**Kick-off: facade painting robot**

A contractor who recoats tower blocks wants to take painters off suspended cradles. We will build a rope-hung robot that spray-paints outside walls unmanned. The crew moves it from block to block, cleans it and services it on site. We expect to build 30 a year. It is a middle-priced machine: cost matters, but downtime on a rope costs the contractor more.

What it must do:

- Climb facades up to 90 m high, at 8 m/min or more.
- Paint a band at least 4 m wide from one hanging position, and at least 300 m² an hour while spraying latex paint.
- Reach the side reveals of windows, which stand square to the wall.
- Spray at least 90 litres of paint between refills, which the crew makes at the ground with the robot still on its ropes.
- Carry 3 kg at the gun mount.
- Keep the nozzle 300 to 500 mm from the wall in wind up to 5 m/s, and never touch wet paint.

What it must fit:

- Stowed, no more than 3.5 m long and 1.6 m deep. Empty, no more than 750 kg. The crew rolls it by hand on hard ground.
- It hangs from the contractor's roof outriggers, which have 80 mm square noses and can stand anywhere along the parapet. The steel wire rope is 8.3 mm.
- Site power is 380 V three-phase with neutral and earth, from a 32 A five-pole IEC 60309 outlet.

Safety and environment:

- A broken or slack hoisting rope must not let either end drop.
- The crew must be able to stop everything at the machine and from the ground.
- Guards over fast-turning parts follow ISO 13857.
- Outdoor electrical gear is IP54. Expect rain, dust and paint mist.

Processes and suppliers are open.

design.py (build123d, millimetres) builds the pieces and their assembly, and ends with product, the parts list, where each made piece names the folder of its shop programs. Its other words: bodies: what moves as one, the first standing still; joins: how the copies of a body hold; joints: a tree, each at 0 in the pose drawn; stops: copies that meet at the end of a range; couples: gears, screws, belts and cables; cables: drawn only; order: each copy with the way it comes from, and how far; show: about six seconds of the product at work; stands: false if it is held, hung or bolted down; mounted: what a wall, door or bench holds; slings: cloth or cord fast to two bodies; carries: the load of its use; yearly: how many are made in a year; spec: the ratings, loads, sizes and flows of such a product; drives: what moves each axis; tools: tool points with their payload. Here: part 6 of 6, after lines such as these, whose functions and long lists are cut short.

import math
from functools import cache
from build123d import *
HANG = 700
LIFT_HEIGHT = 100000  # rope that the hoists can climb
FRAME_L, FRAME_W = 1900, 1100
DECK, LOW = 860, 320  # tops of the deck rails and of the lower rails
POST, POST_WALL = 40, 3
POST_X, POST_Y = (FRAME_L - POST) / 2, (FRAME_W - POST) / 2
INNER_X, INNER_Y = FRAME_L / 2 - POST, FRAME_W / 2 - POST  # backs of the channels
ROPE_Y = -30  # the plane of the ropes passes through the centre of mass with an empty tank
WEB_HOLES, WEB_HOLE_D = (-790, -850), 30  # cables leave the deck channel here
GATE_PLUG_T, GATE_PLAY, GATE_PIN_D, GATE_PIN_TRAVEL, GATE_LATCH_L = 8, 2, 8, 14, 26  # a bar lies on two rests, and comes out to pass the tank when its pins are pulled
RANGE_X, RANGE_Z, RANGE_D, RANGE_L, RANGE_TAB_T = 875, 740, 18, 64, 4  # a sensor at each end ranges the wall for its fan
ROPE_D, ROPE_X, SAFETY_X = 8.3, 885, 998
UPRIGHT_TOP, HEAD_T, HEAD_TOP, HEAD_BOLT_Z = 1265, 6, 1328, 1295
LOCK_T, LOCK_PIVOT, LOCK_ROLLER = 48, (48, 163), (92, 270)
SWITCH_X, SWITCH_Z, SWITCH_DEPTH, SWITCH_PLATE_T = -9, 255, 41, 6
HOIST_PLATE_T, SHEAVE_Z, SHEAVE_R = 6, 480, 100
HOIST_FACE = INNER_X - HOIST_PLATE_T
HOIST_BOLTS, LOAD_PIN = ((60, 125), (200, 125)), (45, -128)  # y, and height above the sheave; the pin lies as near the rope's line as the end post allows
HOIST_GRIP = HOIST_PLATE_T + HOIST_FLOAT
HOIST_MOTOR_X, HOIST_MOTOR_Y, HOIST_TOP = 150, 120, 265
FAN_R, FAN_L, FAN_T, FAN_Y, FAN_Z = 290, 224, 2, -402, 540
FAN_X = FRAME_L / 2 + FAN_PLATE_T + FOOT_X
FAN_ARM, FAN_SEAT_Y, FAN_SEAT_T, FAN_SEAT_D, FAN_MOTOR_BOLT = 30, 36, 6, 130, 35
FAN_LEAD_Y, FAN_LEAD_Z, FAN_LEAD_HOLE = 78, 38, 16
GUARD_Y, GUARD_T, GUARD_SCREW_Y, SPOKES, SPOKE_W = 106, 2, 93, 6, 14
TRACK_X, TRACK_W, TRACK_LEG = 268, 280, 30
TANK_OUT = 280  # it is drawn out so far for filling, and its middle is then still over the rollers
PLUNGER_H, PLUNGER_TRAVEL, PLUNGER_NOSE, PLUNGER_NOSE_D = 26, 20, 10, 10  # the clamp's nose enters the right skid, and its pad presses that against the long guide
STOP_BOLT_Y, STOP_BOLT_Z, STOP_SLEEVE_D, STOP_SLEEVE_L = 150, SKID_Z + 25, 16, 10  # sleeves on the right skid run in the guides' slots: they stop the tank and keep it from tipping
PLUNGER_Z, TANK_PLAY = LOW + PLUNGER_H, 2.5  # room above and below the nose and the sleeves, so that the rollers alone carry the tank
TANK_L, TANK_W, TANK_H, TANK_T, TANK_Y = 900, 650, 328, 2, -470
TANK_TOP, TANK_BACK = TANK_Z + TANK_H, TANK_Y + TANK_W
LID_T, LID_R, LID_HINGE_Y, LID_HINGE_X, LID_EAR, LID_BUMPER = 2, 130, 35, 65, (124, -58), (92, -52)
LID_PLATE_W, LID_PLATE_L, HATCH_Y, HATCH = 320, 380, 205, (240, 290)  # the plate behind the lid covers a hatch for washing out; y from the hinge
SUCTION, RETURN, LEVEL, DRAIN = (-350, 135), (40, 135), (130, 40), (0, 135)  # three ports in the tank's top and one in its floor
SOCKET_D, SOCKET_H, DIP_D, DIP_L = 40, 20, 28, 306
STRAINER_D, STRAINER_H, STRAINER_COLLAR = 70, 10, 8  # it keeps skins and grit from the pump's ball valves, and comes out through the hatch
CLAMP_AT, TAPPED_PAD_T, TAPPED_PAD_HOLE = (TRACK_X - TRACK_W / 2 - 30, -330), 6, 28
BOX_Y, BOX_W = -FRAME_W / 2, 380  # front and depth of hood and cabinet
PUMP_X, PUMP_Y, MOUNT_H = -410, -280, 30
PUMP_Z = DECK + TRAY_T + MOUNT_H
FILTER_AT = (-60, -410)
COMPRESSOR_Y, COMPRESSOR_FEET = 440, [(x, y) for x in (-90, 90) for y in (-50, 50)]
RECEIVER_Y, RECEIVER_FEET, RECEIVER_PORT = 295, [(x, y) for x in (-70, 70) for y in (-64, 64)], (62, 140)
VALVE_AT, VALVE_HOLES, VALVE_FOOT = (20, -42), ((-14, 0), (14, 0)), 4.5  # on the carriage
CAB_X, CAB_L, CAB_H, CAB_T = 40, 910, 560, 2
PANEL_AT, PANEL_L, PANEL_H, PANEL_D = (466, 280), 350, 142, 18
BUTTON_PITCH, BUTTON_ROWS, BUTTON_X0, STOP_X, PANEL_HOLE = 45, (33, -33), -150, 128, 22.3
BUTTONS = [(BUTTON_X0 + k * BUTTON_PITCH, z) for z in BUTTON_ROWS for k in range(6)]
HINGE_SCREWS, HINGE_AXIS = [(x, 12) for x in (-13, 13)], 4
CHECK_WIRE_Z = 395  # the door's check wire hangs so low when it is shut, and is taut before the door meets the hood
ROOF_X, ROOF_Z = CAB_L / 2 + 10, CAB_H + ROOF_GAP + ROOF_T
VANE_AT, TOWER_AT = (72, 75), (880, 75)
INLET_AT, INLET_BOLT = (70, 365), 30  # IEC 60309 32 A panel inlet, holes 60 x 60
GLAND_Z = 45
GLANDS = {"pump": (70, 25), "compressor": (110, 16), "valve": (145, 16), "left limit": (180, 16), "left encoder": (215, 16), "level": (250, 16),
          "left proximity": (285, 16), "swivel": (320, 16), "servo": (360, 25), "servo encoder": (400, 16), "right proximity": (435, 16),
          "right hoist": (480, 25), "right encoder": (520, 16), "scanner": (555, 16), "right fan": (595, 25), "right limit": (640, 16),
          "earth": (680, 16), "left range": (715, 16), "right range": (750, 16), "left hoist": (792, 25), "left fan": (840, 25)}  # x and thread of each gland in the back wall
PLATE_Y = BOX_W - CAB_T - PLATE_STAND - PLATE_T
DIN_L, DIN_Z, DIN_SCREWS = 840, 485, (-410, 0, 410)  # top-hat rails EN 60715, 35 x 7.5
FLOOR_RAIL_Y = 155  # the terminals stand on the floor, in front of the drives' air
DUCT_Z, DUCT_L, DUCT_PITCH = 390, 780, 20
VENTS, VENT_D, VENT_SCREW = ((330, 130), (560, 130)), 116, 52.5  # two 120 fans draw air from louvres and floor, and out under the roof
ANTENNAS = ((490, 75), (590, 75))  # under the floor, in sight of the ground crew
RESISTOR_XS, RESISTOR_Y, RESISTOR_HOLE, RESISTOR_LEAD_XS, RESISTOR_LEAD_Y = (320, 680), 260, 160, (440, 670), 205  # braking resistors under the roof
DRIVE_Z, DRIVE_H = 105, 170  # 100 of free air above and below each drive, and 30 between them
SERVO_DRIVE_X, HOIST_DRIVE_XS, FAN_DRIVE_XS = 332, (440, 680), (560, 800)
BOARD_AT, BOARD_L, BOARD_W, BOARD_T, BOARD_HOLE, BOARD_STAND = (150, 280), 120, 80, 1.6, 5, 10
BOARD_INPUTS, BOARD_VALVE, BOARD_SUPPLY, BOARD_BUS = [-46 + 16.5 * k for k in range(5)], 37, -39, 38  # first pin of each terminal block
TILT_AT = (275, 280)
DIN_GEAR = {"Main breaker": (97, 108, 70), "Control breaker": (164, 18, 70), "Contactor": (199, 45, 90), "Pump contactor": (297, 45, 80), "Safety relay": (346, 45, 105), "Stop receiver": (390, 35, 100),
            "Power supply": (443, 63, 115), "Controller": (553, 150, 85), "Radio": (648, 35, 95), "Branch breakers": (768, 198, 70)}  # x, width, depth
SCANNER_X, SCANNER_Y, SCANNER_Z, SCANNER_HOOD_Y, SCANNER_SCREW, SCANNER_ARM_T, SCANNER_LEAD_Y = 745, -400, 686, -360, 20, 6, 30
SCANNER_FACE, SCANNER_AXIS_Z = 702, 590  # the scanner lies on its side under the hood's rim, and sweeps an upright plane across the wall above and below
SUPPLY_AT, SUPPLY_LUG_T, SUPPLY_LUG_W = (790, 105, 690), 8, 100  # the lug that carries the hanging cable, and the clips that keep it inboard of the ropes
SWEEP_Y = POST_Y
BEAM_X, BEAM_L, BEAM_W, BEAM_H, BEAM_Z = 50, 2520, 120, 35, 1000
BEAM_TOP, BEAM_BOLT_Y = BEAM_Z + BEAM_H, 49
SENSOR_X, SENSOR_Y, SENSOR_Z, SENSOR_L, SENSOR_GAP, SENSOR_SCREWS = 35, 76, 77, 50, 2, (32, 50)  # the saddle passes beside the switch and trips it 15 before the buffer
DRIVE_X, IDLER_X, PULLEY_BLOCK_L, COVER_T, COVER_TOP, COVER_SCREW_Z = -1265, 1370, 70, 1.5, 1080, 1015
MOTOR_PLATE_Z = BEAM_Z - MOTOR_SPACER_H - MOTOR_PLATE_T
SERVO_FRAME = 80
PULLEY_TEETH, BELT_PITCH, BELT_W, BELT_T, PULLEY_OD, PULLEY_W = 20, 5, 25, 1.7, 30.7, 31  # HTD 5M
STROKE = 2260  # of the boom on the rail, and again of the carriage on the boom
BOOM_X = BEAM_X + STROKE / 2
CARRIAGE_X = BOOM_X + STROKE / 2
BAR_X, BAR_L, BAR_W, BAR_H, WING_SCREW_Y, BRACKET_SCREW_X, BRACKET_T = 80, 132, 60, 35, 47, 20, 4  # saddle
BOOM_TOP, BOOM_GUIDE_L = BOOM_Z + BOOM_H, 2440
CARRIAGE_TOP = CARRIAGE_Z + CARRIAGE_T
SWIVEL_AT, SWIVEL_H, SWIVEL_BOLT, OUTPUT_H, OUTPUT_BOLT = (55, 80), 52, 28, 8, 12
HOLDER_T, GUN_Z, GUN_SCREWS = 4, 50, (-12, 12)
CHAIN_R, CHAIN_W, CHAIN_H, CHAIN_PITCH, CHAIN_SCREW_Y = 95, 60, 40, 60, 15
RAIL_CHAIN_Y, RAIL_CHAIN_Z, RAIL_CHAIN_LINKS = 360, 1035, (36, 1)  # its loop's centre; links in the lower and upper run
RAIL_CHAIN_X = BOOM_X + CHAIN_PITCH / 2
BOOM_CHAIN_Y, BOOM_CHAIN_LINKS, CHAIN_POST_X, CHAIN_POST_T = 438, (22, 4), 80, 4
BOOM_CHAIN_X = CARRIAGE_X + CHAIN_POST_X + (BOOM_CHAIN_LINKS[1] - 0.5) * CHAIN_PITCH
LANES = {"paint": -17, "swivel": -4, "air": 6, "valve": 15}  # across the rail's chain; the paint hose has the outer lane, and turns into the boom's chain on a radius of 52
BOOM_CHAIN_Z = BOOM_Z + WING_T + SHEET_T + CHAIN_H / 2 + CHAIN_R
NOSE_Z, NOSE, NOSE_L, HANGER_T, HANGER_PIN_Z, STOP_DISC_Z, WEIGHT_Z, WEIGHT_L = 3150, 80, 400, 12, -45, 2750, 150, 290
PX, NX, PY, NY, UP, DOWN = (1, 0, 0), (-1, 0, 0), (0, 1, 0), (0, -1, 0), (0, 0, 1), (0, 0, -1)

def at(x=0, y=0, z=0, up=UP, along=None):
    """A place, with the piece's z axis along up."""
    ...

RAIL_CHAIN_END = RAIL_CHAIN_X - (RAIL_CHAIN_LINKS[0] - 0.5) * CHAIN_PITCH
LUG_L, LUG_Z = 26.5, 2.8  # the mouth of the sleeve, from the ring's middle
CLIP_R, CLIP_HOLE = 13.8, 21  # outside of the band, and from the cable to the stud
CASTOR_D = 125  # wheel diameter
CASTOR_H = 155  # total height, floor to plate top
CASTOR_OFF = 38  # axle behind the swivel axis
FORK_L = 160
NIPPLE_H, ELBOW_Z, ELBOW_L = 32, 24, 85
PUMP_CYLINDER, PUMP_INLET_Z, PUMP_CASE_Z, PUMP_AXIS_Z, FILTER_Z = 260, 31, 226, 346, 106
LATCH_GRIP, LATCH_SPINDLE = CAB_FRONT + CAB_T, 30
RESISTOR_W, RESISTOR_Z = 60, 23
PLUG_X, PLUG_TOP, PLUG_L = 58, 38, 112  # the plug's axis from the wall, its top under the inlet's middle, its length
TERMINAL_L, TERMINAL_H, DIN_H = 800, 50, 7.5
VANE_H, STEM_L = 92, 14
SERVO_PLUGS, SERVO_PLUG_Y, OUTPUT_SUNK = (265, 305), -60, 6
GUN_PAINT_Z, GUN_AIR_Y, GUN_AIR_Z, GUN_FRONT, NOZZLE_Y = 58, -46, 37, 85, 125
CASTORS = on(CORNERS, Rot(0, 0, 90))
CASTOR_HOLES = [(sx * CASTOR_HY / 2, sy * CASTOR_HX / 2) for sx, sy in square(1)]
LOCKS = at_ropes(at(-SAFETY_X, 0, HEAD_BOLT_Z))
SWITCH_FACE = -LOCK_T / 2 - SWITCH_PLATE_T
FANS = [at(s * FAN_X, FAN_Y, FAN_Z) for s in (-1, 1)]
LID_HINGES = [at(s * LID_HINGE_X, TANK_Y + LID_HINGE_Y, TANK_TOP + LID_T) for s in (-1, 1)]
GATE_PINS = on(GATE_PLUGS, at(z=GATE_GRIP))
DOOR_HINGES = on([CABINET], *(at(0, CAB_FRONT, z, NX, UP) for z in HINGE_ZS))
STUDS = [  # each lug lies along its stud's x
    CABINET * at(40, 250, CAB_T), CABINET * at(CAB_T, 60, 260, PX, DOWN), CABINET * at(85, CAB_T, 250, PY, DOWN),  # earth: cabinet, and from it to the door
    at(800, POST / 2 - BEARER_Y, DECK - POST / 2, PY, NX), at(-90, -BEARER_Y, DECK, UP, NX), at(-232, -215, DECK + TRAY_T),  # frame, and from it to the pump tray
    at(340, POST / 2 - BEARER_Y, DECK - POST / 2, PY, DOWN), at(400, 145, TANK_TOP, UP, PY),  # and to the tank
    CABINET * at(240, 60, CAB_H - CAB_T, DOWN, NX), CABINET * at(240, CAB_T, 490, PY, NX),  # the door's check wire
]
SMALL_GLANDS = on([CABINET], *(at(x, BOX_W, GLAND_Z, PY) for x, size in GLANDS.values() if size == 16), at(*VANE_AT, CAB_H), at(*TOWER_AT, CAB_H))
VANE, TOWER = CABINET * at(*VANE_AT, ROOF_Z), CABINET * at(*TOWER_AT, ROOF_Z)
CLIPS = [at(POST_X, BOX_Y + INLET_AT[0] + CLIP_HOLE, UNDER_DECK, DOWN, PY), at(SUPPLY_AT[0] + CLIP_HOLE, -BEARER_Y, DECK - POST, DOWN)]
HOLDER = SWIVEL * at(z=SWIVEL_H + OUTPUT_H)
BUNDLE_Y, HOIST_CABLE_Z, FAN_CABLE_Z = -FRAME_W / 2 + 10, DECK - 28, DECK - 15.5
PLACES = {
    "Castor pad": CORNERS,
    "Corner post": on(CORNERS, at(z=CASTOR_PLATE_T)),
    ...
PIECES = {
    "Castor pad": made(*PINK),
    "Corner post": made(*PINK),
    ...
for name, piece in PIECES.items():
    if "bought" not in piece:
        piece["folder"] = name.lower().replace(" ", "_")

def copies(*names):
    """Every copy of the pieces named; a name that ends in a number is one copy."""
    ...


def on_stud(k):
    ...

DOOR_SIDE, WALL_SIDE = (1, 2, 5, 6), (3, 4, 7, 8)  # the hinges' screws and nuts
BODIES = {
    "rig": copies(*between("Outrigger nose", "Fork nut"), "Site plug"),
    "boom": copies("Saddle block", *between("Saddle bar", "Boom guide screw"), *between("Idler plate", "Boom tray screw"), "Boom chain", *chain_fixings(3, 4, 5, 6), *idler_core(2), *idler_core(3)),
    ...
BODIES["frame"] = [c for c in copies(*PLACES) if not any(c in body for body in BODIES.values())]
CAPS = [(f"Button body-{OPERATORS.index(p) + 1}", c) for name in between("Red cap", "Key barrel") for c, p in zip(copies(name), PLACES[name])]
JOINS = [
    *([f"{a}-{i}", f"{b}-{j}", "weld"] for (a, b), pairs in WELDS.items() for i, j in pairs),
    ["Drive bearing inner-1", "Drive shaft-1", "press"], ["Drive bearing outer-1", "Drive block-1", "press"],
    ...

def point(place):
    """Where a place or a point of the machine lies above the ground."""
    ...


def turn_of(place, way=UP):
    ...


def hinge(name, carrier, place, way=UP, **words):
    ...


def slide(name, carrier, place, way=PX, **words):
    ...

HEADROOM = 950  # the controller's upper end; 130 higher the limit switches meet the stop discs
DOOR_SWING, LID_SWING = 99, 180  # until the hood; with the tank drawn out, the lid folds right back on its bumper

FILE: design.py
JOINTS = [
    {"name": "lift", "type": "cord", "on": "rig", "moves": "frame", "at": point((0, ROPE_Y, NOSE_Z + HANGER_PIN_Z - FORK_L)), "axis": DOWN, "range": [-HEADROOM, LIFT_HEIGHT - HEADROOM]},
    slide("boom", "frame", at(BOOM_X, SWEEP_Y, BEAM_TOP), range=[-STROKE, 0]),
    slide("carriage", "boom", at(CARRIAGE_X, SWEEP_Y, BOOM_TOP), range=[-STROKE, 0]),
    hinge("gun", "carriage", HOLDER, range=[-90, 90]),
    hinge("drive pulley", "frame", PLACES["Drive pulley"][0]),
    *(hinge(f"idler {k}", carrier, p) for k, (carrier, p) in enumerate(zip(("frame", "boom", "boom"), PLACES["Idler pulley"]), 1)),
    *(hinge(f"sheave {k}", "frame", p) for k, p in enumerate(PLACES["Hoist sheave"], 1)),
    *(hinge(f"fan {k}", "frame", p, PY) for k, p in enumerate(FANS, 1)),
    # the taut working rope holds each lock's arm in against the lock's own spring
    *(hinge(f"lock arm {k}", "frame", p * at(LOCK_PIVOT[0], 0, LOCK_PIVOT[1]), PY, range=[0, 20], holds_by="load") for k, p in enumerate(LOCKS, 1)),
    hinge("door", "frame", DOOR_HINGES[0] * at(z=HINGE_AXIS), NX, range=[0, DOOR_SWING], after={"latch 1": 90, "latch 2": 90}, holds_by="hand"),
    *(hinge(f"latch {k}", "door", p * at(z=-LATCH_GRIP), DOWN, range=[0, 90], holds_by=[f"Latch cam-{k}", f"Latch back-{k}"]) for k, p in enumerate(PLACES["Latch cam"], 1)),
    # to fill: pull the two front pins, take out the gate bar, open the clamp, draw the tank to its stop and fold the lid back
    *(slide(f"gate pin {k}", "frame", p, UP, range=[0, GATE_PIN_TRAVEL], holds_by=[f"Gate pin-{k}", f"Gate latch-{k}"]) for k, p in enumerate(GATE_PINS, 1)),
    *(slide(f"gate {k}", "frame", PLACES["Gate bar"][k - 1], way, range=[0, 2 * TANK_OUT], after={f"gate pin {n}": GATE_PIN_TRAVEL for n in (2 * k - 1, 2 * k)}, loose=True) for k, way in ((1, NY), (2, PY))),
    slide("tank clamp", "frame", at(*CLAMP_AT, PLUNGER_Z), NX, range=[0, PLUNGER_TRAVEL], holds_by=["Clamp plunger-1", "Toggle clamp-1"]),
    slide("tank", "frame", at(TRACK_X, STOP_BOLT_Y, STOP_BOLT_Z), NY, range=[0, TANK_OUT], after={"tank clamp": PLUNGER_TRAVEL}, holds_by="hand"),
    hinge("lid", "tank", LID_HINGES[0] * at(z=HINGE_AXIS), NX, range=[0, LID_SWING], after={"tank clamp": PLUNGER_TRAVEL, "tank": TANK_OUT}, holds_by="hand"),
    *(hinge(f"castor {k}", "frame", p) for k, p in enumerate(CASTORS, 1)),
    *(hinge(f"wheel {k}", f"castor {k}", p * at(-CASTOR_OFF, 0, CASTOR_D / 2 - CASTOR_H), PY) for k, p in enumerate(CASTORS, 1)),
    hinge("cups", "frame", VANE * at(z=VANE_H)),
    *(hinge(f"disc {k}", "rig", p, slack=True) for k, p in enumerate(PLACES["Stop disc"], 1)),  # discs and weights are clamped to the safety ropes and sway with them
    *(hinge(f"weight {k}", "rig", p * at(z=WEIGHT_L), slack=True) for k, p in enumerate(PLACES["Rope weight"], 1)),
]
PULLEY_RATIO = 360 / (PULLEY_TEETH * BELT_PITCH)  # degrees a millimetre
COUPLES = [
    # a sheave climbs its rope by friction in its groove, inside the bought hoist
    *({"follows": f"sheave {k}", "drive": "lift", "ratio": round(-math.degrees(1 / SHEAVE_R), 3), "between": [f"Hoist sheave-{k}", f"Hoist case-{k}"], "unit": True} for k in (1, 2)),
    {"follows": "drive pulley", "drive": "boom", "ratio": PULLEY_RATIO, "between": ["Drive pulley-1", "Saddle jaw-1"], "belt": "Rail belt-1"},
    {"follows": "idler 1", "drive": "drive pulley", "between": ["Idler pulley-1", "Drive pulley-1"], "belt": "Rail belt-1"},
    {"follows": "idler 2", "drive": "boom", "ratio": PULLEY_RATIO, "between": ["Idler pulley-2", "Anchor jaw-1"], "belt": "Boom belt-1"},
    {"follows": "idler 3", "drive": "idler 2", "between": ["Idler pulley-3", "Idler pulley-2"], "belt": "Boom belt-1"},
    {"follows": "carriage", "drive": "boom", "ratio": 1, "between": ["Carriage jaw-1", "Anchor jaw-1"], "belt": "Boom belt-1"},
]
STOPS_AT = [
    {"joint": "boom", "at": -STROKE, "between": ["Saddle bar-1", "Rail buffer-1"]}, {"joint": "boom", "at": 0, "between": ["Saddle bar-2", "Rail buffer-2"]},
    {"joint": "carriage", "at": -STROKE, "between": ["Carriage plate-1", "Carriage buffer-1"]}, {"joint": "carriage", "at": 0, "between": ["Carriage plate-1", "Carriage buffer-2"]},
    {"joint": "door", "at": DOOR_SWING, "between": ["Door-1", "Hood front-1"]},  # the check wire takes the door's swing just short of the hood
    *({"joint": f"gate pin {k}", "at": end, "between": [f"Gate pin-{k}", f"Gate latch-{k}"]} for k in (1, 2, 3, 4) for end in (0, GATE_PIN_TRAVEL)),
    {"joint": "tank clamp", "at": 0, "between": ["Clamp plunger-1", "Skid-2"]}, {"joint": "tank clamp", "at": PLUNGER_TRAVEL, "between": ["Clamp plunger-1", "Toggle clamp-1"]},
    {"joint": "tank", "at": 0, "between": ["Skid-2", "Tank stop-2"]}, {"joint": "tank", "at": TANK_OUT, "between": ["Stop sleeve-1", "Long skid guide-1"]},
    {"joint": "lid", "at": 0, "between": ["Lid-1", "Tank top-1"]}, {"joint": "lid", "at": LID_SWING, "between": ["Lid bumper-1", "Lid plate-1"]},
]
DRIVES = [
    *({"joint": "lift", "by": [f"Hoist motor-{k}", f"Hoist sheave-{k}"], "rated": 6300, "peak": 7900, "speed": 155, "brake": True} for k in (1, 2)),
    {"joint": "boom", "by": ["Sweep motor-1", "Sweep output-1"], "rated": 535, "peak": 800, "speed": 335},  # the servo drive limits the torque to what the belt's teeth bear
    {"joint": "gun", "by": ["Swivel case-1", "Swivel output-1"], "rated": 6, "peak": 12, "speed": 90},
    *({"joint": f"fan {k}", "by": [f"Fan stator-{k}", f"Fan rotor-{k}"], "rated": 5, "peak": 11, "speed": 8400} for k in (1, 2)),
]


# ---------------------------------------------------------------- ropes, hoses and cables
def lead(d, *route, finish="black rubber", radius=None):
    """Straight runs between corners, each rounded to 3.6 diameters. A body's name among the corners says what carries those after it."""
    body, corners = "frame", []
    for item in route:
        if isinstance(item, str):
            body = item
        else:
            corners.append((body, Vector(item)))
    ways = [(b[1] - a[1]).normalized() for a, b in zip(corners, corners[1:])]
    stations = [(*corners[0], ways[0])]
    for (body, corner), u, v in zip(corners[1:], ways, ways[1:]):
        back = (radius or 3.6 * d) * math.tan(math.radians(u.get_angle(v)) / 2)
        for p, way in ((corner - u * back, u), (corner + v * back, v)):
            if (p - stations[-1][1]).length > 1:
                stations.append((body, p, way))
    stations.append((*corners[-1], ways[-1]))
    return {"d": d, "finish": finish, "through": [[body, point(p), [round(w, 3) for w in way]] for body, p, way in stations]}


PLATE_FACE, WIRE_Y, LOOM_Z = BOX_Y + PLATE_Y, -232, DECK + GLAND_Z
TERMINAL_BACK, UPPER_TIER = BOX_Y + FLOOR_RAIL_Y + TERMINAL_H / 2, DECK + 65
DUCT_AT, GEAR_Z, BOARD_MOUTH = DECK + DUCT_Z, DECK + DIN_Z, PLATE_FACE - BOARD_STAND - BOARD_T - 4
ROPE_TOP, HOSE_Z, LANE_Z = NOSE_Z + HANGER_PIN_Z - FORK_L, TANK_TOP + SOCKET_H + ELBOW_Z, DECK + 33
MOTOR_X, MOTOR_TOP, BOX_Z = HOIST_FACE - HOIST_MOTOR_X, SHEAVE_Z + HOIST_TOP, SHEAVE_Z + 130
GUN_X, GUN_Y, GUN_AT_Z = (HOLDER * at(z=GUN_Z)).position


def from_gland(name, d, y, *route):
    """From the terminal row, out through its gland in the back wall, as far as y, and on."""
    x = CAB_X + GLANDS[name][0]
    return lead(d, (x, TERMINAL_BACK, LOOM_Z), (x, y, LOOM_Z), *(c if isinstance(c, str) else (x if c[0] is None else c[0], *c[1:]) for c in route))


def working_rope(s):
    x, y, r, far = s * ROPE_X, ROPE_Y, SHEAVE_R, ROPE_Y - 2 * s * SHEAVE_R  # one whole turn round the sheave
    return lead(ROPE_D, "rig", (x, y, ROPE_TOP), "frame", (x, y, HEAD_BOLT_Z + 350), (x, y, SHEAVE_Z - r), (x, far, SHEAVE_Z - r), (x, far, SHEAVE_Z + r), (x, y, SHEAVE_Z + r),
                (x, y, CASTOR_H), "rig", (x, y, 5 - HANG), finish="steel", radius=r)


def load_pin_lead(s):
    y, z, top = ROPE_Y - s * LOAD_PIN[0], SHEAVE_Z + LOAD_PIN[1], (ROPE_Y - s * HOIST_MOTOR_Y, 700)
    return lead(5, (s * (HOIST_FACE + HOIST_GRIP + 22), y, z), (s * 955, y, z), (s * 955, *top), (s * (MOTOR_X + 75), *top))


def limit_run(s):
    """Up the upright, round the outside of the lock and into the switch's side."""
    x, y, z = SAFETY_X - SWITCH_X + 20, ROPE_Y + SWITCH_FACE - 20, HEAD_BOLT_Z + SWITCH_Z + 35
    return y, (s * 895, y, LOOM_Z), (s * 895, y, 1235), (s * (x + 30), y, 1380), (s * (x + 30), y, z), (s * x, y, z)


def supply_cable():
    """From the plug in under the deck, through both clips and down through its grip; the frame lies between it and the safety rope."""
    x, y, z = PLACES["Plug"][0].position
    first, second = (p.position.Z - 1 - CLIP_R for p in CLIPS)
    return lead(22, (x, y, z - PLUG_L), (x, y, 1020), (x + 22, y, first), (SUPPLY_AT[0], y, first), (SUPPLY_AT[0], -300, second), (*SUPPLY_AT[:2], second),
                (*SUPPLY_AT[:2], CASTOR_H), "rig", (*SUPPLY_AT[:2], 33 - HANG), (SUPPLY_AT[0], SUPPLY_AT[1] + 200, 33 - HANG))


def pull_loop(body, x, y, z, side):
    """A loop of wire that hangs from a gate pin or the lid's ear."""
    return lead(2.5, body, *((x + side * u, y, z - v) for u, v in ((-2.5, 0), (-2.5, 90), (20, 90), (20, 40), (2.5, 15), (2.5, 0))), finish="steel")


def tank_loop(x, y, port, reach):
    """A loop behind the tank, which unrolls as the tank is drawn out: back along x as far as y, and forward into a port."""
    return "tank", (x, y, HOSE_Z), (port[0], y, HOSE_Z), (port[0], port[1] + reach, HOSE_Z)


def fan_run(s, x):
    y, z = FAN_Y + FAN_LEAD_Y, FAN_Z + FAN_LEAD_Z
    return (x, y, z), (s * FAN_X, y, z), (s * FAN_X, FAN_Y + FAN_SEAT_Y, z)


def channel_run(z, x, y):
    """Round the right end of the deck and along its front channel."""
    return (x, y, LOOM_Z), (x, y - 120, z), (-BUNDLE_Y + INNER_X - INNER_Y, y - 240, z), (-BUNDLE_Y + INNER_X - INNER_Y, BUNDLE_Y, z)


def proximity_run(s, y, gap):
    """Under the beam between two posts, and up its wall side."""
    x, z, end, under = BEAM_X + s * (BEAM_L / 2 - SENSOR_X), BEAM_Z + SENSOR_Z, SWEEP_Y + BAR_L / 2 + SENSOR_GAP + SENSOR_L, BEAM_Z - 50
    return (None, y, LANE_Z), (gap - s * 85, y, LANE_Z), (gap, y, under), (gap, SWEEP_Y + 75, under), (x, SWEEP_Y + 75, under), (x, end + 25, BEAM_Z + 20), (x, end + 25, z), (x, end, z)


def lug(k, out=0):
    """The mouth of the lug on a stud, or a point out from it."""
    return tuple((STUDS[k - 1] * Pos(LUG_L + out, 0, 1 + LUG_Z)).position)


def earth(*route):
    return lead(4, *route, finish="#8fb41e plastic")


def servo_run(plug, y):
    x, z = DRIVE_X + SERVO_PLUGS[plug], MOTOR_PLATE_Z - SERVO_FRAME / 2
    return (None, y, LANE_Z), (x + 150, y, LANE_Z), (x, y, z), (x, SWEEP_Y + SERVO_PLUG_Y, z)


def chain_run(lane):
    """Along the rear bearer, through the rail's chain, round on the boom and through the boom's chain; tied to the comb at each chain end."""
    o, entry, r = LANES[lane], RAIL_CHAIN_END - 125 - LANES[lane], CHAIN_R

    def loop(x, y, z):
        return [(x + 0.41 * r, y, z - r), (x + 0.97 * r, y, z - 0.41 * r), (x + 0.97 * r, y, z + 0.41 * r), (x + 0.41 * r, y, z + r)]

    return ((-FRAME_L / 2 + 60, 220 - o, DECK + 20), (entry, 220 - o, RAIL_CHAIN_Z - r), (entry, RAIL_CHAIN_Y + o, RAIL_CHAIN_Z - r), *loop(RAIL_CHAIN_X, RAIL_CHAIN_Y + o, RAIL_CHAIN_Z),
            "boom", (BOOM_X - 105 + o, RAIL_CHAIN_Y + o, RAIL_CHAIN_Z + r), (BOOM_X - 105 + o, BOOM_CHAIN_Y - o, BOOM_CHAIN_Z - r), *loop(BOOM_CHAIN_X, BOOM_CHAIN_Y - o, BOOM_CHAIN_Z), "carriage")


def on_carriage(x, y, z):
    """From the middle of the carriage plate's top."""
    return CARRIAGE_X + x, SWEEP_Y + y, CARRIAGE_TOP + z


def out_of_chain(lane, x, z):
    """Along its lane as far as x on the carriage, and down to z."""
    y = BOOM_CHAIN_Y - LANES[lane]
    return (CARRIAGE_X + x, y, CHAIN_TOP), (CARRIAGE_X + x, y, CARRIAGE_TOP + z)


def slot(x):
    """The nearest slot of the wiring duct."""
    return CAB_X + CAB_L / 2 + DUCT_PITCH * round((x - CAB_X - CAB_L / 2) / DUCT_PITCH)


def gear_x(copy):
    name, k = copy.rsplit("-", 1)
    return PLACES[name][int(k) - 1].position.X


def to_terminal(x, y):
    """Down the mounting plate, and forward into the terminals' upper tier."""
    return (x, y, UPPER_TIER), (x, TERMINAL_BACK - 3, UPPER_TIER)


def duct_end(copy, y, x0):
    """Along the duct from x0, and up to rail gear or down to a drive or the terminals."""
    x = slot(CAB_X + 230 if copy == "Terminal row-1" else gear_x(copy))
    end = to_terminal(x, y) if copy == "Terminal row-1" else [(x, y, GEAR_Z - 45 if copy[:-2] in DIN_GEAR else DECK + DRIVE_Z + DRIVE_H)]
    return (x0, y, DUCT_AT), (x, y, DUCT_AT), *end


def duct_wire(source, load, y):
    x = slot(gear_x(source))
    if abs(x - slot(gear_x(load))) < 2 * DUCT_PITCH:  # a drive right below is reached straight through the duct
        x = slot(gear_x(load))
        return lead(5, (x, y, GEAR_Z - 45), (x, y, DECK + DRIVE_Z + DRIVE_H))
    return lead(5, (x, y, GEAR_Z - 45), *duct_end(load, y, x))


def to_front(copy, dx, dz=34):
    """Onto the terminals on the front of rail gear."""
    x, deep = gear_x(copy) + dx, DIN_GEAR[copy[:-2]][2]
    return (x, -345, GEAR_Z + dz), (x, PLATE_FACE - DIN_H - 0.65 * deep, GEAR_Z + dz)


def board_to_duct(x, copy):
    """From a terminal block at the board's upper edge."""
    x, z = BOARD_X + x, BOARD_Z + BOARD_W / 2 - 1.5
    return lead(5, (x, BOARD_MOUTH, z), (x, BOARD_MOUTH, z + 25), (slot(x), BOARD_MOUTH, z + 50), *duct_end(copy, BOARD_MOUTH, slot(x)))


DRIVE_UNITS = copies("Hoist inverter", "Fan inverter", "Servo drive")
PANEL_WIRES = [(source, load) for source, loads in {
    "Main breaker-1": ["Contactor-1", "Control breaker-1", "Terminal row-1"], "Control breaker-1": ["Power supply-1"], "Contactor-1": ["Contactor-2"], "Contactor-2": ["Branch breakers-1"],
    "Branch breakers-1": [*DRIVE_UNITS, "Pump contactor-1", "Terminal row-1"], "Pump contactor-1": ["Terminal row-1"],
    "Power supply-1": ["Controller-1", "Safety relay-1", "Stop receiver-1", "Radio-1", "Terminal row-1"], "Stop receiver-1": ["Safety relay-1", "Controller-1"],
    "Safety relay-1": ["Contactor-1", "Contactor-2", "Servo drive-1", "Controller-1", "Terminal row-1"], "Controller-1": [*DRIVE_UNITS, "Pump contactor-1", "Radio-1", "Terminal row-1"],
}.items() for load in loads]
CHAIN_TOP = BOOM_CHAIN_Z + CHAIN_R
EAR_X, EAR_Y = LID_EAR[0], TANK_Y + LID_EAR[1]
PANEL_X, PANEL_Z, BUTTON_BACK, DOOR_LOOM_Y = CAB_X + PANEL_AT[0], DECK + PANEL_AT[1], BOX_Y + PANEL_D + 48, -440
BOARD_X, BOARD_Z = CAB_X + BOARD_AT[0], DECK + BOARD_AT[1]
# Supply rails
#   400 V three-phase with neutral and earth, 32 A: site plug, 5 x 6 mm2 hanging cable with an aramid strain member (4 kN, for its own 750 N), inlet, main breaker.
#     Neutral and earth go to the terminal row; earth goes on with each motor's cable, and by wires of its own to studs on cabinet, door, frame, pump tray and tank.
#     Every mains motor is fed through both contactors in series, then its branch breaker: two hoist inverters (16 A; 5.5 A each; motor, brake and encoder by the "hoist" and "encoder" cables;
#     going down, each feeds 300 W into its braking resistor), two fan inverters (10 A; 2.3 A each, "fan"), the servo drive (10 A; 230 V, 4 A, 14 A peak; "servo" and "servo encoder"),
#     the compressor (6 A; 230 V, 1 A, "compressor") and, through the pump contactor, the pump (10 A; 5 A, "pump"). Ahead of the contactors there is only the 24 V supply, on the control breaker (6 A).
#   24 V, 10 A, always on: controller, radio, stop receiver, safety relay, interface board, sensors, cooling fans, signal tower and door lamps.
#   24 V through the safety relay's contacts: the contactors' coils, the servo drive's safe torque off, the swivel's own driver (4 A peak, "swivel") and the gun's air valve ("valve"; by a terminal and a fuse of its own on the board).
# Stops, each in two channels to the safety relay: the door's button; the stop receiver, when the ground crew's transmitter is struck or is not heard for half a second (the transmitter is bought with the receiver);
#   and the second step of each limit switch. The relay then cuts all six drives, pump and compressor; the brakes close and the gun shuts. Receiver and radio each have an antenna under the cabinet.
# Lift: the first step of each limit switch ("limit") breaks the up input of both hoist inverters, leaves down free, and gives the controller its home. Should the second step trip, the transmitter's
#   hold-to-run "lower" button bridges it through the receiver while up stays broken. Going down, the scanner slows the machine over the ground or a ledge, and the load pins stop it on a slack rope.
# Pump: the controller closes the pump contactor only to prime and spray, and drops it when the level sensor shows an empty tank, or a level that falls while the gun is shut.
# Fans: each range sensor ("range", 4-20 mA) goes to an analogue input of the controller, which sets the speed and sense of the fan at that end to hold the stand-off and the heading, and draws the boom in from a heading error of 3 degrees on.
# Other inputs: proximity switches, anemometer, the level sensor's empty signal and scanner go by the interface board to the controller, and the level itself (4-20 mA) by the terminal row to an analogue input;
#   the load pins share the encoder cables; the inclinometer is on the controller's bus.
CABLES = [
    *(working_rope(s) for s in (-1, 1)),
    *(lead(ROPE_D, "rig", (x, ROPE_Y, ROPE_TOP), f"disc {k}", (x, ROPE_Y, STOP_DISC_Z + 70), f"weight {k}", (x, ROPE_Y, WEIGHT_Z + WEIGHT_L - HANG), finish="steel") for k, x in ((1, -SAFETY_X), (2, SAFETY_X))),
    supply_cable(),
    from_gland("left hoist", 14, -85, *channel_run(HOIST_CABLE_Z, 992, -85), (WEB_HOLES[0] - 5, BUNDLE_Y, HOIST_CABLE_Z), (WEB_HOLES[0] - 5, -330, HOIST_CABLE_Z), (-MOTOR_X, ROPE_Y - 130, BOX_Z), (-MOTOR_X, ROPE_Y, BOX_Z)),
    from_gland("left fan", 11, -99, *channel_run(FAN_CABLE_Z, 975, -99), (WEB_HOLES[1] - 3, BUNDLE_Y, FAN_CABLE_Z), (WEB_HOLES[1] - 3, -440, FAN_CABLE_Z), *fan_run(-1, WEB_HOLES[1] - 3)),
    from_gland("right hoist", 14, 40, (MOTOR_X, 40, LOOM_Z), (MOTOR_X, 40, BOX_Z), (MOTOR_X, ROPE_Y, BOX_Z)),
    from_gland("right fan", 11, -100, (None, -100, 770), (None, -295, 770), (860, -295, 770), *fan_run(1, 860)),
    from_gland("left encoder", 7, -35, (-MOTOR_X, -35, LOOM_Z), (-MOTOR_X, ROPE_Y + HOIST_MOTOR_Y, LOOM_Z), (-MOTOR_X, ROPE_Y + HOIST_MOTOR_Y, MOTOR_TOP)),
    from_gland("right encoder", 7, -115, (None, -115, 822), (MOTOR_X, -115, 822), (MOTOR_X, -115, MOTOR_TOP)),
    *(load_pin_lead(s) for s in (-1, 1)),
    *({**from_gland(name, 7, *limit_run(s)), "finish": "light grey plastic"} for name, s in (("left limit", -1), ("right limit", 1))),
    from_gland("scanner", 6, -100, (None, -100, 790), *((x, SCANNER_HOOD_Y + SCANNER_LEAD_Y, z) for x, z in ((None, 790), (SCANNER_X, 790), (SCANNER_X, SCANNER_AXIS_Z), (SCANNER_FACE - 12, SCANNER_AXIS_Z))),
               (SCANNER_FACE - 12, SCANNER_Y + 30, SCANNER_AXIS_Z)),
    *(from_gland(name, 5, y, (x, y, LOOM_Z), (x, y, RANGE_Z), (x, POST_Y - RANGE_L / 2, RANGE_Z)) for name, x, y in (("left range", -RANGE_X, 280), ("right range", RANGE_X, 270))),
    from_gland("level", 6, -100, (None, -100, HOSE_Z), *tank_loop(None, 260, LEVEL, 15)),
    from_gland("pump", 14, -60, (-35, -60, LOOM_Z), (-35, -240, LOOM_Z), (-35, -240, 1200), (PUMP_X + 320, -240, 1200)),
    from_gland("compressor", 8, 290, (None, 290, 620), (None, COMPRESSOR_Y, 520), (None, COMPRESSOR_Y, LOW + 70), (95, COMPRESSOR_Y, LOW + 70)),
    from_gland("valve", 5, 100, (None, 220 - LANES["valve"], DECK + 20), *chain_run("valve"), *out_of_chain("valve", VALVE_AT[0], 58), on_carriage(VALVE_AT[0], VALVE_AT[1] - 15, 58)),
    from_gland("left proximity", 5, 200, *proximity_run(-1, 415, -905)), from_gland("right proximity", 5, 200, *proximity_run(1, 440, 1035)),
    from_gland("servo", 11, 200, *servo_run(0, 428)), from_gland("servo encoder", 7, 200, *servo_run(1, 443)),
    from_gland("swivel", 7, 100, (None, 220 - LANES["swivel"], DECK + 20), *chain_run("swivel"), *out_of_chain("swivel", -10, 24), on_carriage(-10, SWIVEL_AT[1], 24), on_carriage(SWIVEL_AT[0] - 35, SWIVEL_AT[1], 24)),
    # paint: suction, priming return, and the 1/4 inch thermoplastic pressure hose to the gun, whose least radius is 50
    lead(26, (PUMP_X + PUMP_CYLINDER, PUMP_Y, PUMP_Z + PUMP_INLET_Z), (PUMP_X + PUMP_CYLINDER, PUMP_Y, HOSE_Z), *tank_loop(PUMP_X + PUMP_CYLINDER, 320, SUCTION, ELBOW_L)),
    lead(10, (*FILTER_AT, PUMP_Z + FILTER_Z), (*FILTER_AT, 900), (FILTER_AT[0], PUMP_Y, 900), (FILTER_AT[0], PUMP_Y, HOSE_Z), *tank_loop(FILTER_AT[0], 265, RETURN, ELBOW_L)),
    lead(12, (FILTER_AT[0], FILTER_AT[1] + 30, 1060), (FILTER_AT[0], -120, 1060), (FILTER_AT[0], 220 - LANES["paint"], 905), *chain_run("paint"),
         (BOOM_CHAIN_X - 102, BOOM_CHAIN_Y - LANES["paint"], CHAIN_TOP), (BOOM_CHAIN_X - 142, BOOM_CHAIN_Y - LANES["paint"], CHAIN_TOP + 42), (GUN_X, GUN_Y, GUN_AT_Z + 175),
         "gun", (GUN_X, GUN_Y, GUN_AT_Z + GUN_PAINT_Z), finish="#1a2a9a plastic", radius=52),
    lead(5, (FILTER_AT[0], FILTER_AT[1] + 55, PUMP_Z + FILTER_Z + 110), (FILTER_AT[0], -330, PUMP_Z + FILTER_Z + 110), (FILTER_AT[0], -330, 1300), (PUMP_X + 320, -330, 1300)),
    # air: compressor to receiver, receiver to valve, valve to the gun's cylinder
    lead(6, (-RECEIVER_PORT[0], COMPRESSOR_Y, LOW + 165), *((-RECEIVER_PORT[0], y, LOW + 200) for y in (COMPRESSOR_Y, RECEIVER_Y)), (-RECEIVER_PORT[0], RECEIVER_Y, LOW + RECEIVER_PORT[1])),
    lead(6, (RECEIVER_PORT[0], RECEIVER_Y, LOW + RECEIVER_PORT[1]), (RECEIVER_PORT[0], RECEIVER_Y, 600), (RECEIVER_PORT[0], 270, DECK + 9), (RECEIVER_PORT[0], 220 - LANES["air"], DECK + 9), *chain_run("air"),
         *out_of_chain("air", -45, 37), on_carriage(-45, VALVE_AT[1], 37), on_carriage(VALVE_AT[0] - 9, VALVE_AT[1], 37)),
    lead(6, "carriage", on_carriage(VALVE_AT[0] + 9, VALVE_AT[1], 24), on_carriage(SWIVEL_AT[0], VALVE_AT[1], 24), (GUN_X, SWEEP_Y + VALVE_AT[1], GUN_AT_Z + 70),
         "gun", (GUN_X, GUN_Y + GUN_AIR_Y, GUN_AT_Z + 70), (GUN_X, GUN_Y + GUN_AIR_Y, GUN_AT_Z + GUN_AIR_Z)),
    # earth
    earth((CAB_X + 128, TERMINAL_BACK, DECK + 25), (CAB_X + 128, lug(1)[1], DECK + 25), lug(1, 25), lug(1)),
    earth(lug(2), lug(2, 110), "door", lug(3, 110), lug(3)),
    earth(*((CAB_X + GLANDS["earth"][0], y, z) for y, z in ((TERMINAL_BACK, LOOM_Z), (-125, LOOM_Z), (-125, DECK - POST / 2))), lug(4, 25), lug(4)),
    earth(lug(5), lug(5, 28), lug(6, 30), lug(6)), earth(lug(7), (*lug(7)[:2], 775), "tank", (lug(7)[0], lug(8, 70)[1], 775), lug(8, 70), lug(8)),
    # inside the cabinet
    lead(16, (CAB_X + CAB_L, BOX_Y + INLET_AT[0], DECK + INLET_AT[1]), (CAB_X + CAB_L - 60, BOX_Y + INLET_AT[0], DECK + INLET_AT[1]), (gear_x("Main breaker-1"), -400, GEAR_Z - 34), to_front("Main breaker-1", 0, -34)[1]),
    *(lead(6, (CAB_X + x, BOX_Y + y, DECK + ROOF_Z - STEM_L), (CAB_X + x, BOX_Y + y, GEAR_Z), *to_front("Controller-1", dx)) for (x, y), dx in ((VANE_AT, -60), (TOWER_AT, 60))),
    lead(10, "door", (PANEL_X + STOP_X, BUTTON_BACK, PANEL_Z), (PANEL_X + STOP_X, DOOR_LOOM_Y, PANEL_Z), (CAB_X + 190, DOOR_LOOM_Y, PANEL_Z), "frame", (CAB_X + 190, DOOR_LOOM_Y, PANEL_Z - 220),  # a loop for the door's swing
         (CAB_X + 50, DOOR_LOOM_Y, PANEL_Z - 220), (CAB_X + 50, DOOR_LOOM_Y, GEAR_Z - 34), *to_front("Safety relay-1", 0, -34)),
    *(lead(5, *((CAB_X + x, BOX_Y + y, DECK + z) for y, z in ((RESISTOR_Y - RESISTOR_W / 2, CAB_H + RESISTOR_Z), (RESISTOR_LEAD_Y, CAB_H + RESISTOR_Z), (RESISTOR_LEAD_Y, DUCT_Z + 45),
                                                              (RESISTOR_LEAD_Y + 20, DUCT_Z), (RESISTOR_LEAD_Y + 20, DRIVE_Z + DRIVE_H)))) for x in RESISTOR_LEAD_XS),
    *(lead(4, (CAB_X + x - s * 60, BOX_Y + y, GEAR_Z + 55), (gear_x("Power supply-1") + s * 20, BOX_Y + y, GEAR_Z + 55), *to_front("Power supply-1", s * 20)) for (x, y), s in zip(VENTS, (-1, 1))),
    *(lead(5, (CAB_X + x, BOX_Y + y, DECK + STEM_L), (CAB_X + x, BOX_Y + y, DECK + 110), (gear_x(copy), -400, DECK + 200), (gear_x(copy), -400, GEAR_Z - 34), to_front(copy, 0, -34)[1])
      for (x, y), copy in zip(ANTENNAS, ("Stop receiver-1", "Radio-1"))),
    *(lead(4, "door", (PANEL_X + x, BUTTON_BACK, PANEL_Z + z), (PANEL_X + x, DOOR_LOOM_Y, PANEL_Z + z), (PANEL_X + x, DOOR_LOOM_Y, PANEL_Z)) for x, z in BUTTONS),
    *(lead(10, (CAB_X + x, -300, DECK + DRIVE_Z), *to_terminal(CAB_X + x, -300)) for x in (SERVO_DRIVE_X, *HOIST_DRIVE_XS, *FAN_DRIVE_XS)),
    *(duct_wire(a, b, WIRE_Y + 6.5 * (k % 3 - 1)) for k, (a, b) in enumerate(PANEL_WIRES)),
    lead(6, (CAB_X + TILT_AT[0] + 14, -208, DECK + TILT_AT[1] - 29), *to_terminal(CAB_X + TILT_AT[0] + 14, -208)),
    *(lead(4, (BOARD_X + x + 5, BOARD_MOUTH, BOARD_Z - BOARD_W / 2 + 1.5), *to_terminal(BOARD_X + x + 5, BOARD_MOUTH)) for x in (*BOARD_INPUTS, BOARD_VALVE)),
    board_to_duct(BOARD_SUPPLY - 2.5, "Power supply-1"), board_to_duct(BOARD_BUS - 12.5, "Controller-1"),
    # the door's check wire, the pull loops, and the filler lid's lanyard
    lead(3, lug(9), lug(9, 35), (*lug(9, 35)[:2], DECK + CHECK_WIRE_Z), "door", (*lug(10, 35)[:2], DECK + CHECK_WIRE_Z), lug(10, 35), lug(10), finish="steel"),
    *(pull_loop(f"gate pin {k}", *(p * Pos(-7, 0, GATE_LATCH_L + 6)).position, (-1) ** k) for k, p in enumerate(GATE_PINS, 1)),
    pull_loop("lid", EAR_X, EAR_Y, TANK_TOP, 1),
    lead(5, "tank", (-105, TANK_Y - 60, TANK_TOP), (-95, TANK_Y - 95, 690), (0, TANK_Y - 115, 645), (105, TANK_Y - 90, 690), "lid", (EAR_X, EAR_Y, TANK_TOP), radius=80),
]


# ---------------------------------------------------------------- order of assembly
def put(*names, way=UP, travel=150, **words):
    return {"put": copies(*names), **(words or {"from": list(way), "travel": travel})}


def stack(*names, way=UP, travel=150):
    return [put(n, way=way, travel=travel) for n in names]


def fit(*names, way=UP, travel=60):
    """Piece after piece, each copy along its own axis; copies that point alike share a step."""
    steps = []
    for name in names:
        ways = {}
        for c in copies(name):
            piece, k = c.rsplit("-", 1)
            ways.setdefault(tuple(turn_of(PLACES[piece][int(k) - 1], way)), []).append(c)
        steps += [put(*group, way=w, travel=travel) for w, group in ways.items()]
    return steps


def singly(name, travel=20):
    return [step for c in copies(name) for step in fit(c, travel=travel)]


def rail_screws(name, *blocks):
    """The carriages are pushed along the rail to uncover the screws under them."""
    xs = [p.position.X for block in blocks for p in PLACES[block]]
    hidden = [c for c, p in zip(copies(name), PLACES[name]) if any(abs(p.position.X - x) < 45 for x in xs)]
    return [put(*(c for c in copies(name) if c not in hidden)), {**put(*hidden), "aside": {c: [-500, 0, 0] for c in copies(*blocks)}}]


def span(name, first, last):
    return [f"{name}-{k}" for k in range(first, last + 1)]


def fit_span(name, first, last, travel=60):
    steps = fit(name, travel=travel)
    steps = [{**step, "put": [c for c in step["put"] if c in span(name, first, last)]} for step in steps]
    return [step for step in steps if step["put"]]

def bench(name, steps, way=UP, travel=150, **words):
    """Built aside, then put in as one."""
    return [{"group": name, "steps": [{"put": steps[0]["put"]}, *steps[1:]]}, put("@" + name, way=way, travel=travel, **words)]


def by_the_door(steps):
    """The same steps, coming in through the cabinet's open front."""
    return [put(*step["put"], path=[[40 * w for w in step["from"]], [0, -450, 0]]) for step in steps]


def wire_up(*ks):
    return fit(*(c for k in ks for c in on_stud(k)[1:]), travel=15)


def studs(*ks):
    return fit(*(on_stud(k)[0] for k in ks), travel=15)


def gate_steps(k, side):
    pins = {f"Gate pin-{n}": [s * GATE_PIN_TRAVEL, 0, 0] for n, s in ((2 * k - 1, -1), (2 * k, 1))}
    return bench(f"gate {k}", [put(f"Gate bar-{k}"), *fit_span("Gate plug", 2 * k - 1, 2 * k)], path=[[0, side * 300, 0]], aside=pins)


def fan_steps(k):
    out = (NX, PX)[k - 1]
    drum = [put(f"Fan drum-{k}"), put(f"Fan rim-{2 * k - 1}", way=NY), put(f"Fan rim-{2 * k}", way=PY), put(f"Fan foot-{k}", way=(PX, NX)[k - 1]), put(f"Fan arm-{k}", way=PY), put(f"Fan seat-{k}", way=NY, travel=200),
            put(f"Fan plug-{k}", way=(PX, NX)[k - 1], travel=30)]
    return [*bench(f"drum {k}", drum, out), *fit_span("Fan foot screw", 4 * k - 3, 4 * k, 30), put(f"Fan grommet-{k}", way=out, travel=30), put(f"Fan stator-{k}", f"Fan rotor-{k}", f"Impeller-{k}", way=NY, travel=250), *fit_span("Fan motor screw", 4 * k - 3, 4 * k, 100),
            *(step for n, way in ((2 * k - 1, NY), (2 * k, PY)) for step in bench(f"guard {n}", [put(f"Guard star-{n}"), *fit_span("Guard nut", SPOKES * (n - 1) + 1, SPOKES * n, 10), put(f"Guard spiral-{n}", way=way)], way, 60))]


def idler_steps(k):
    way, back = (UP, DOWN) if k == 1 else (PY, NY)
    rings = [put(f"Idler bearing outer-{2 * k - j}", f"Idler bearing inner-{2 * k - j}", way=w, travel=40) for j, w in ((1, back), (0, way))]
    return [put(f"Idler axle-{k}", way=way), *bench(f"idler {k}", [put(f"Idler pulley-{k}"), rings[0], put(f"Idler spacer-{k}", way=way), rings[1]], way),
            put(f"Idler cap-{k}", way=way), put(f"Idler cap screw-{k}", way=way)]


FRAME_STEPS = [
    {"put": copies("Castor pad")},
    *stack("Corner post", "Lower rail", "Lower end rail", "Track rail", "Tapped pad-1", "Tank stop", "Guide bearer", "Air tray", "End post", "Gate post", "Side rod", "Fan rail", travel=700),
    *fit("Fan plate", "Hoist plate", way=PX), *fit("Tapped pad-2", "Link boss", "Gate rest", "Range tab", "Buffer arm", "Buffer plate"),
    *stack("Deck rail", "Deck end rail", "Long bearer", "Cross bearer", "Upright", "Upright cap", "Rail base", "Rail post", "Rail pad"),
    put(*(f"Gusset-{k}" for k in (1, 2, 5, 6)), way=NY), put(*(f"Gusset-{k}" for k in (3, 4, 7, 8)), way=PY), *fit("Fish plate", way=NX), put("Supply lug", way=NY),
    *stack("Head plate", "Tie bar", "Front brace", "Rear brace", travel=500), *studs(4, 5, 7), *fit("Clip stud", travel=15),
    *(put(f"Gate latch-{k}", f"Gate pin-{k}", way=turn_of(p), travel=80) for k, p in enumerate(GATE_PINS, 1)),
    # the frame is coated here, before anything is screwed to it
    *(put(name, path=[[0, 0, 160], [0, -1100, 0]]) for name in ("Roller", "Roller shim")), *fit("Roller screw", travel=25), put("Long skid guide", "Short skid guide", path=[[0, 0, 60], [0, -800, 0]]), *fit("Skid guide screw"),
    put("Toggle clamp", "Clamp plunger", path=[[0, 0, 160], [0, -400, 0]]), *fit("Clamp screw"),
    put("Air receiver", path=[[0, 0, 10], [0, 400, 0]]), put(*span("Compressor screw", 5, 8), path=[[0, 0, 180], [0, 400, 0]]), put("Compressor", path=[[0, 0, 10], [0, 400, 0]]),
    *(put(*span("Compressor screw", k, k + 1), path=[[0, 0, 15], [s * 40, 0, 0], [0, 400, 0]]) for k, s in ((1, -1), (3, 1))),
    *(put(*(f"Castor {part}-{k}" for part in ("plate", "fork", "wheel", "pedal")), way=DOWN) for k in (1, 2, 3, 4)),
    *(put(c, way=(0, y / abs(y), 0), travel=60) for c, (_, y) in zip(copies("Castor nut"), CASTOR_HOLES * 4)), put("Castor bolt", travel=30),
]
LIFT_STEPS = [
    *(put(f"Hoist case-{k}", f"Hoist motor-{k}", f"Hoist sheave-{k}", path=[[s * 60, 0, 0], [0, 0, 30], [0, -900, 0]]) for k, s in ((1, 1), (2, -1))),
    *fit("Load pin", "Pin keeper", "Keeper screw", "Hoist sleeve", travel=80), *fit_span("Hoist washer", 1, 4), *fit("Torque link"), *fit_span("Hoist washer", 5, 8), *fit("Hoist bolt", "Link bolt"),
    *(step for k in (1, 2, 3, 4) for step in bench(f"rope guide {k}", [put(f"Guide sleeve-{k}"), put(f"Guide roller-{k}", way=PY)])),
    put("Eye block"), *(put(f"Lock body-{k}", f"Lock arm-{k}") for k in (1, 2)), *fit("Head bolt", "Head nut", "Eye bolt", travel=90),
    *stack("Switch plate", "Switch plate screw", "Limit switch", "Switch screw", way=NY),
]
TANK_STEPS = [
    *bench("tank", [
        put("Tank shell"), *stack("Tank end", "Tank baffle", "Tank top", travel=400), *bench("dip tube", [put("Tank socket-1"), put("Dip tube", way=DOWN)], travel=400), *fit_span("Tank socket", 2, 4),
        *studs(8), *fit("Hatch stud", travel=15), put("Tank spout", way=NY), put("Chest handle", way=NY), put("Skid", way=DOWN),
        put("Suction strainer", path=[[0, 0, -STRAINER_COLLAR - 1], [-SUCTION[0], TANK_Y + LID_HINGE_Y + HATCH_Y - SUCTION[1], 0], [0, 0, 400]]),
        *stack("Lid plate", "Lid"), *(put(f"Lid hinge leaf-{k}", f"Lid hinge flap-{k}") for k in (1, 2)), *fit("Hatch nut", "Lid bumper", "Suction fitting", "Return fitting", "Level sensor", "Drain plug"), *wire_up(8),
    ], path=[[0, -900, 0]], aside={"Clamp plunger-1": [-PLUNGER_TRAVEL, 0, 0]}),
    *(put(c, path=[[x, 0, 0], [0, 450, 0]]) for c, x in (("Stop sleeve-1", 60), ("Stop sleeve-2", -60), ("Tank bolt", 130), ("Tank nut", -50))), *wire_up(4, 5, 7),
    *gate_steps(1, -1), *gate_steps(2, 1), *fit("Wall buffer", "Range sensor", "Range nut"),
    *bench("scanner", [
        put("Scanner bracket"), put("Scanner", way=NX), *fit_span("Scanner screw", 3, 4), *stack("Scanner hood", "Scanner grommet", "Scanner arm"), *fit_span("Scanner screw", 1, 2),
    ], path=[[-70, 0, 0], [0, -400, 0]]),
    *fit("Scanner arm screw", travel=20),
]
SWEEP_STEPS = [
    *bench("trough", [put("Drip tray"), put("Trough bracket"), *fit("Trough screw")], path=[[0, 0, 10], [-3000, 0, 0]]), *fit_span("Deck screw", 5, 7), *stack("Chain shelf", "Shelf screw", "Chain guide", "Chain guide screw"),
    *bench("rail", [
        put("Rail beam"), *(put(f"Guide rail-{k}", f"Saddle block-{k}", f"Saddle block-{k + 2}") for k in (1, 2)), *rail_screws("Guide screw", "Saddle block"),
        put("Rail end plate-1", way=NX), put("Rail end plate-2", way=PX), *fit("End plate screw"), *fit("Rail buffer", travel=15), *fit("Sensor bracket", way=PY), *fit("Sensor screw", travel=15),
        *stack("Motor spacer", "Motor plate", "Motor plate screw", way=DOWN), put("Sweep gearbox", "Sweep motor", "Sweep output", way=DOWN), put("Drive block"),
        *bench("drive shaft", [put("Drive shaft"), put("Drive bearing outer", "Drive bearing inner", way=DOWN), put("Key", way=PX)], travel=250), *stack("Gearbox screw", "Drive pulley", "Pulley washer", "Pulley screw"),
        put("Idler block", way=DOWN), *fit("Tongue washer", "Tongue screw", "Jack screw", travel=100), *idler_steps(1),
    ]),
    put("Beam screw"), put("Rail belt", in_place="threaded"), put("Pulley cover"), *fit("Cover screw", "Proximity switch"), *fit("Sensor nut", travel=45),
    *stack("Saddle bar", "Saddle screw", "Saddle jaw", "Saddle bracket"), *fit("Saddle jaw screw"),
    *stack("Boom", "Wing screw", "Chain arm"), put("Bracket nut", way=NY), *stack("Bracket screw", "Boom tray", "Boom tray screw"), put("Boom guide rail", "Carriage block"), *rail_screws("Boom guide screw", "Carriage block"), *stack("Carriage stop", "Stop screw"), *fit("Carriage buffer", travel=15),
    put("Idler plate", way=PY), *fit("Idler plate washer", "Idler plate screw"), *idler_steps(2), *idler_steps(3), put("Belt anchor", way=PY), *fit("Anchor screw"), put("Boom belt", in_place="threaded"), put("Idler cowl", way=PY), *fit("Cowl screw"),
    put("Anchor jaw", path=[[0, 0, 4], [0, 100, 0]]), put("Anchor jaw screw", path=[[0, 0, 15], [0, 100, 0]]),
    put("Carriage jaw", way=DOWN, travel=10), *stack("Belt post", "Carriage plate", "Carriage washer", "Carriage screw", "Belt post screw", "Chain post", "Chain post screw", "Air valve", "Valve screw"),
    put("Rail chain", in_place="threaded"), put("Boom chain", in_place="threaded"), *fit("Chain screw", travel=18), *fit("Chain nut", travel=15),
    put("Swivel case", "Swivel output"), *stack("Swivel screw", "Gun holder", "Holder screw"), put("Gun"), *fit("Gun screw"), put("Tip guard", way=PY),
]
CABINET_STEPS = [
    *bench("cabinet", [
        put("Cabinet shell"), put("Louvre wall", way=NX), put("Cabinet floor", way=DOWN), put("Cabinet top"), put("Vent collar"), *fit("DIN nut", travel=10),
        *by_the_door([*studs(1, 2, 9), *fit(*(f"Hinge nut-{k}" for k in WALL_SIDE), "Resistor nut", "Louvre mat", "Floor mat"), *wire_up(1, 2, 9)]), *fit("Resistor grommet", "Braking resistor", "Resistor screw", travel=20),
        *fit("Small gland", "Large gland", "Large gland nut", travel=20), *by_the_door(fit_span("Small gland nut", 1, len(SMALL_GLANDS) - 1)),
        put(f"Small gland nut-{len(SMALL_GLANDS)}", path=[[0, 0, -40], [-40, 0, 0], [0, -450, 0]]), *fit("Plate standoff", "Roof standoff", travel=20), *fit_span("Standoff screw", 1, 4),
        *by_the_door(fit(*span("Standoff screw", 5, 8))),
        *bench("mounting plate", [
            put("Mounting plate"), *fit("DIN rail-2"), *fit_span("DIN screw", 3, 5), *stack(*copies(*DIN_GEAR), way=PX, travel=900),
            *fit("Wiring duct", "Hoist inverter", "Fan inverter", "Servo drive", "Inclinometer", "Gear screw", "Board standoff", "Interface board", "Board screw", travel=200),
        ], NY, 400),
        *fit("Plate screw"), *bench("terminals", [put("DIN rail-1"), put("Terminal row", way=PX, travel=900)], path=[[0, 0, 40], [0, -300, 0]]), *by_the_door(fit_span("DIN screw", 1, 2)),
        put("Vent fan", path=[[0, 0, -30], [0, -400, 0]]), put("Vent screw"), put("Outlet mat"), put("Inlet", way=PX), *singly("Inlet screw", 18), *by_the_door(fit("Inlet nut")), put("Plug", way=DOWN),
        *bench("roof", [put("Roof"), put("Anemometer", "Anemometer cups"), put("Tower stem", "Tower lens"), *fit_span("Small gland nut", len(SMALL_GLANDS) + 1, len(SMALL_GLANDS) + 2)]), *fit("Roof screw"),
    ], path=[[0, 0, 10], [0, -500, 0]]),
    *fit_span("Deck screw", 1, 4, 20), *fit("Antenna", travel=20), *by_the_door(fit("Antenna nut")),
    *bench("door", [
        put("Door"), put("Button panel", way=PY), *studs(3, 10), *fit(*(f"Hinge nut-{k}" for k in DOOR_SIDE), travel=10), put("Door seal", way=PY), *wire_up(3, 10),
        *(put(*pair, way=NY) for pair in CAPS),
        put("Stop body", "Stop head", way=NY), *fit("Button nut"), put("Latch", way=NY), *(put(f"Latch back-{k}", f"Latch cam-{k}", way=PY) for k in (1, 2)),
    ], path=[[-20, 0, 0], [0, -150, 0]]),
    *(put(f"Door hinge leaf-{k}", f"Door hinge flap-{k}", way=NX, travel=20) for k in (1, 2)), *fit("Hinge screw", travel=12),
    put("Supply gland", way=DOWN), put("Supply gland nut", travel=30), *(put(name, path=[[0, 0, -32], [-100, 0, 0], [0, -600, 0]]) for name in ("Cable clip", "Clip nut")),
]
PUMP_STEPS = [
    *bench("pump tray", [put("Pump tray"), *studs(6), put("Rubber mount"), *fit("Mount nut")], travel=600), *fit("Tray screw"), *wire_up(6), put("Pump drive", "Pump cylinder", "Pump filter", travel=600), *fit("Pump nut", travel=25),
    *bench("hood", [put("Hood back"), put("Hood front"), put("Hood stay", way=PX), *fit("Stay screw"),
                    *(put(f"Pull frame-{k}", f"Pull pocket-{k}", way=way) for k, way in ((1, NY), (2, NY), (3, NX))), *fit("Pull screw")], path=[[-15, 0, 0], [0, 0, 600]]),
    *fit("Hood screw"), put("Cable tie", in_place="tied"),
]
RIG_STEPS = [put("Outrigger nose"), put("Rope hanger", way=NY), put("Rope fork", way=DOWN), *fit("Fork bolt", "Fork nut"), put("Stop disc", way=PY), put("Rope weight", way=PY), put("Site plug", way=PY)]

product = {
    "name": "Rope-hung facade spray-painting robot",
    "yearly": 30,
    "stands": False,
    "mounted": copies("Outrigger nose"),
    "pieces": PIECES,
    "bodies": BODIES,
    "joins": JOINS,
    "joints": JOINTS,
    "couples": COUPLES,
    "stops": STOPS_AT,
    "slings": [["Rail chain-1", "frame", "boom"], ["Boom chain-1", "boom", "carriage"]],
    "drives": DRIVES,
    "tools": [{"on": "Tip guard-1", "at": point((GUN_X, GUN_Y + NOZZLE_Y, GUN_AT_Z)), "payload_kg": 3}],
    "carries": [{"on": ["Tank shell-1"], "newtons": 1400}],  # 100 litres of paint
    "cables": CABLES,
    "order": [*FRAME_STEPS, *LIFT_STEPS, *TANK_STEPS, *fan_steps(1), *fan_steps(2), *fit("Guard screw", travel=12), *SWEEP_STEPS, *PUMP_STEPS, *CABINET_STEPS, *RIG_STEPS],
    "show": [
        {"move": {"lift": -400, "fan 1": 1080, "fan 2": 1080, "cups": 240}, "seconds": 1.2},
        {"move": {"boom": -STROKE, "fan 1": 2880, "fan 2": 2880, "cups": 640}, "seconds": 2},
        {"move": {"lift": -200, "gun": -60, "fan 1": 3420, "fan 2": 3420, "cups": 760}, "seconds": 0.6},
        {"move": {"boom": 0, "gun": 0, "fan 1": 5220, "fan 2": 5220, "cups": 1160}, "seconds": 2},
        {"move": {"lift": 0, "gun": 60, "fan 1": 5760, "fan 2": 5760, "cups": 1280}, "seconds": 0.6},
    ],
    "spec": {
        "grams": 687000,
        "volts": 380, "watts": 8500, "ip": 54,
        "flows": [{"of": "latex paint", "in": point((*SUCTION, TANK_TOP - DIP_L + 5)), "out": point((SUCTION[0], SUCTION[1] + ELBOW_L - 3, HOSE_Z)), "bore": 15}],  # up the dip tube to the suction hose
    },
}
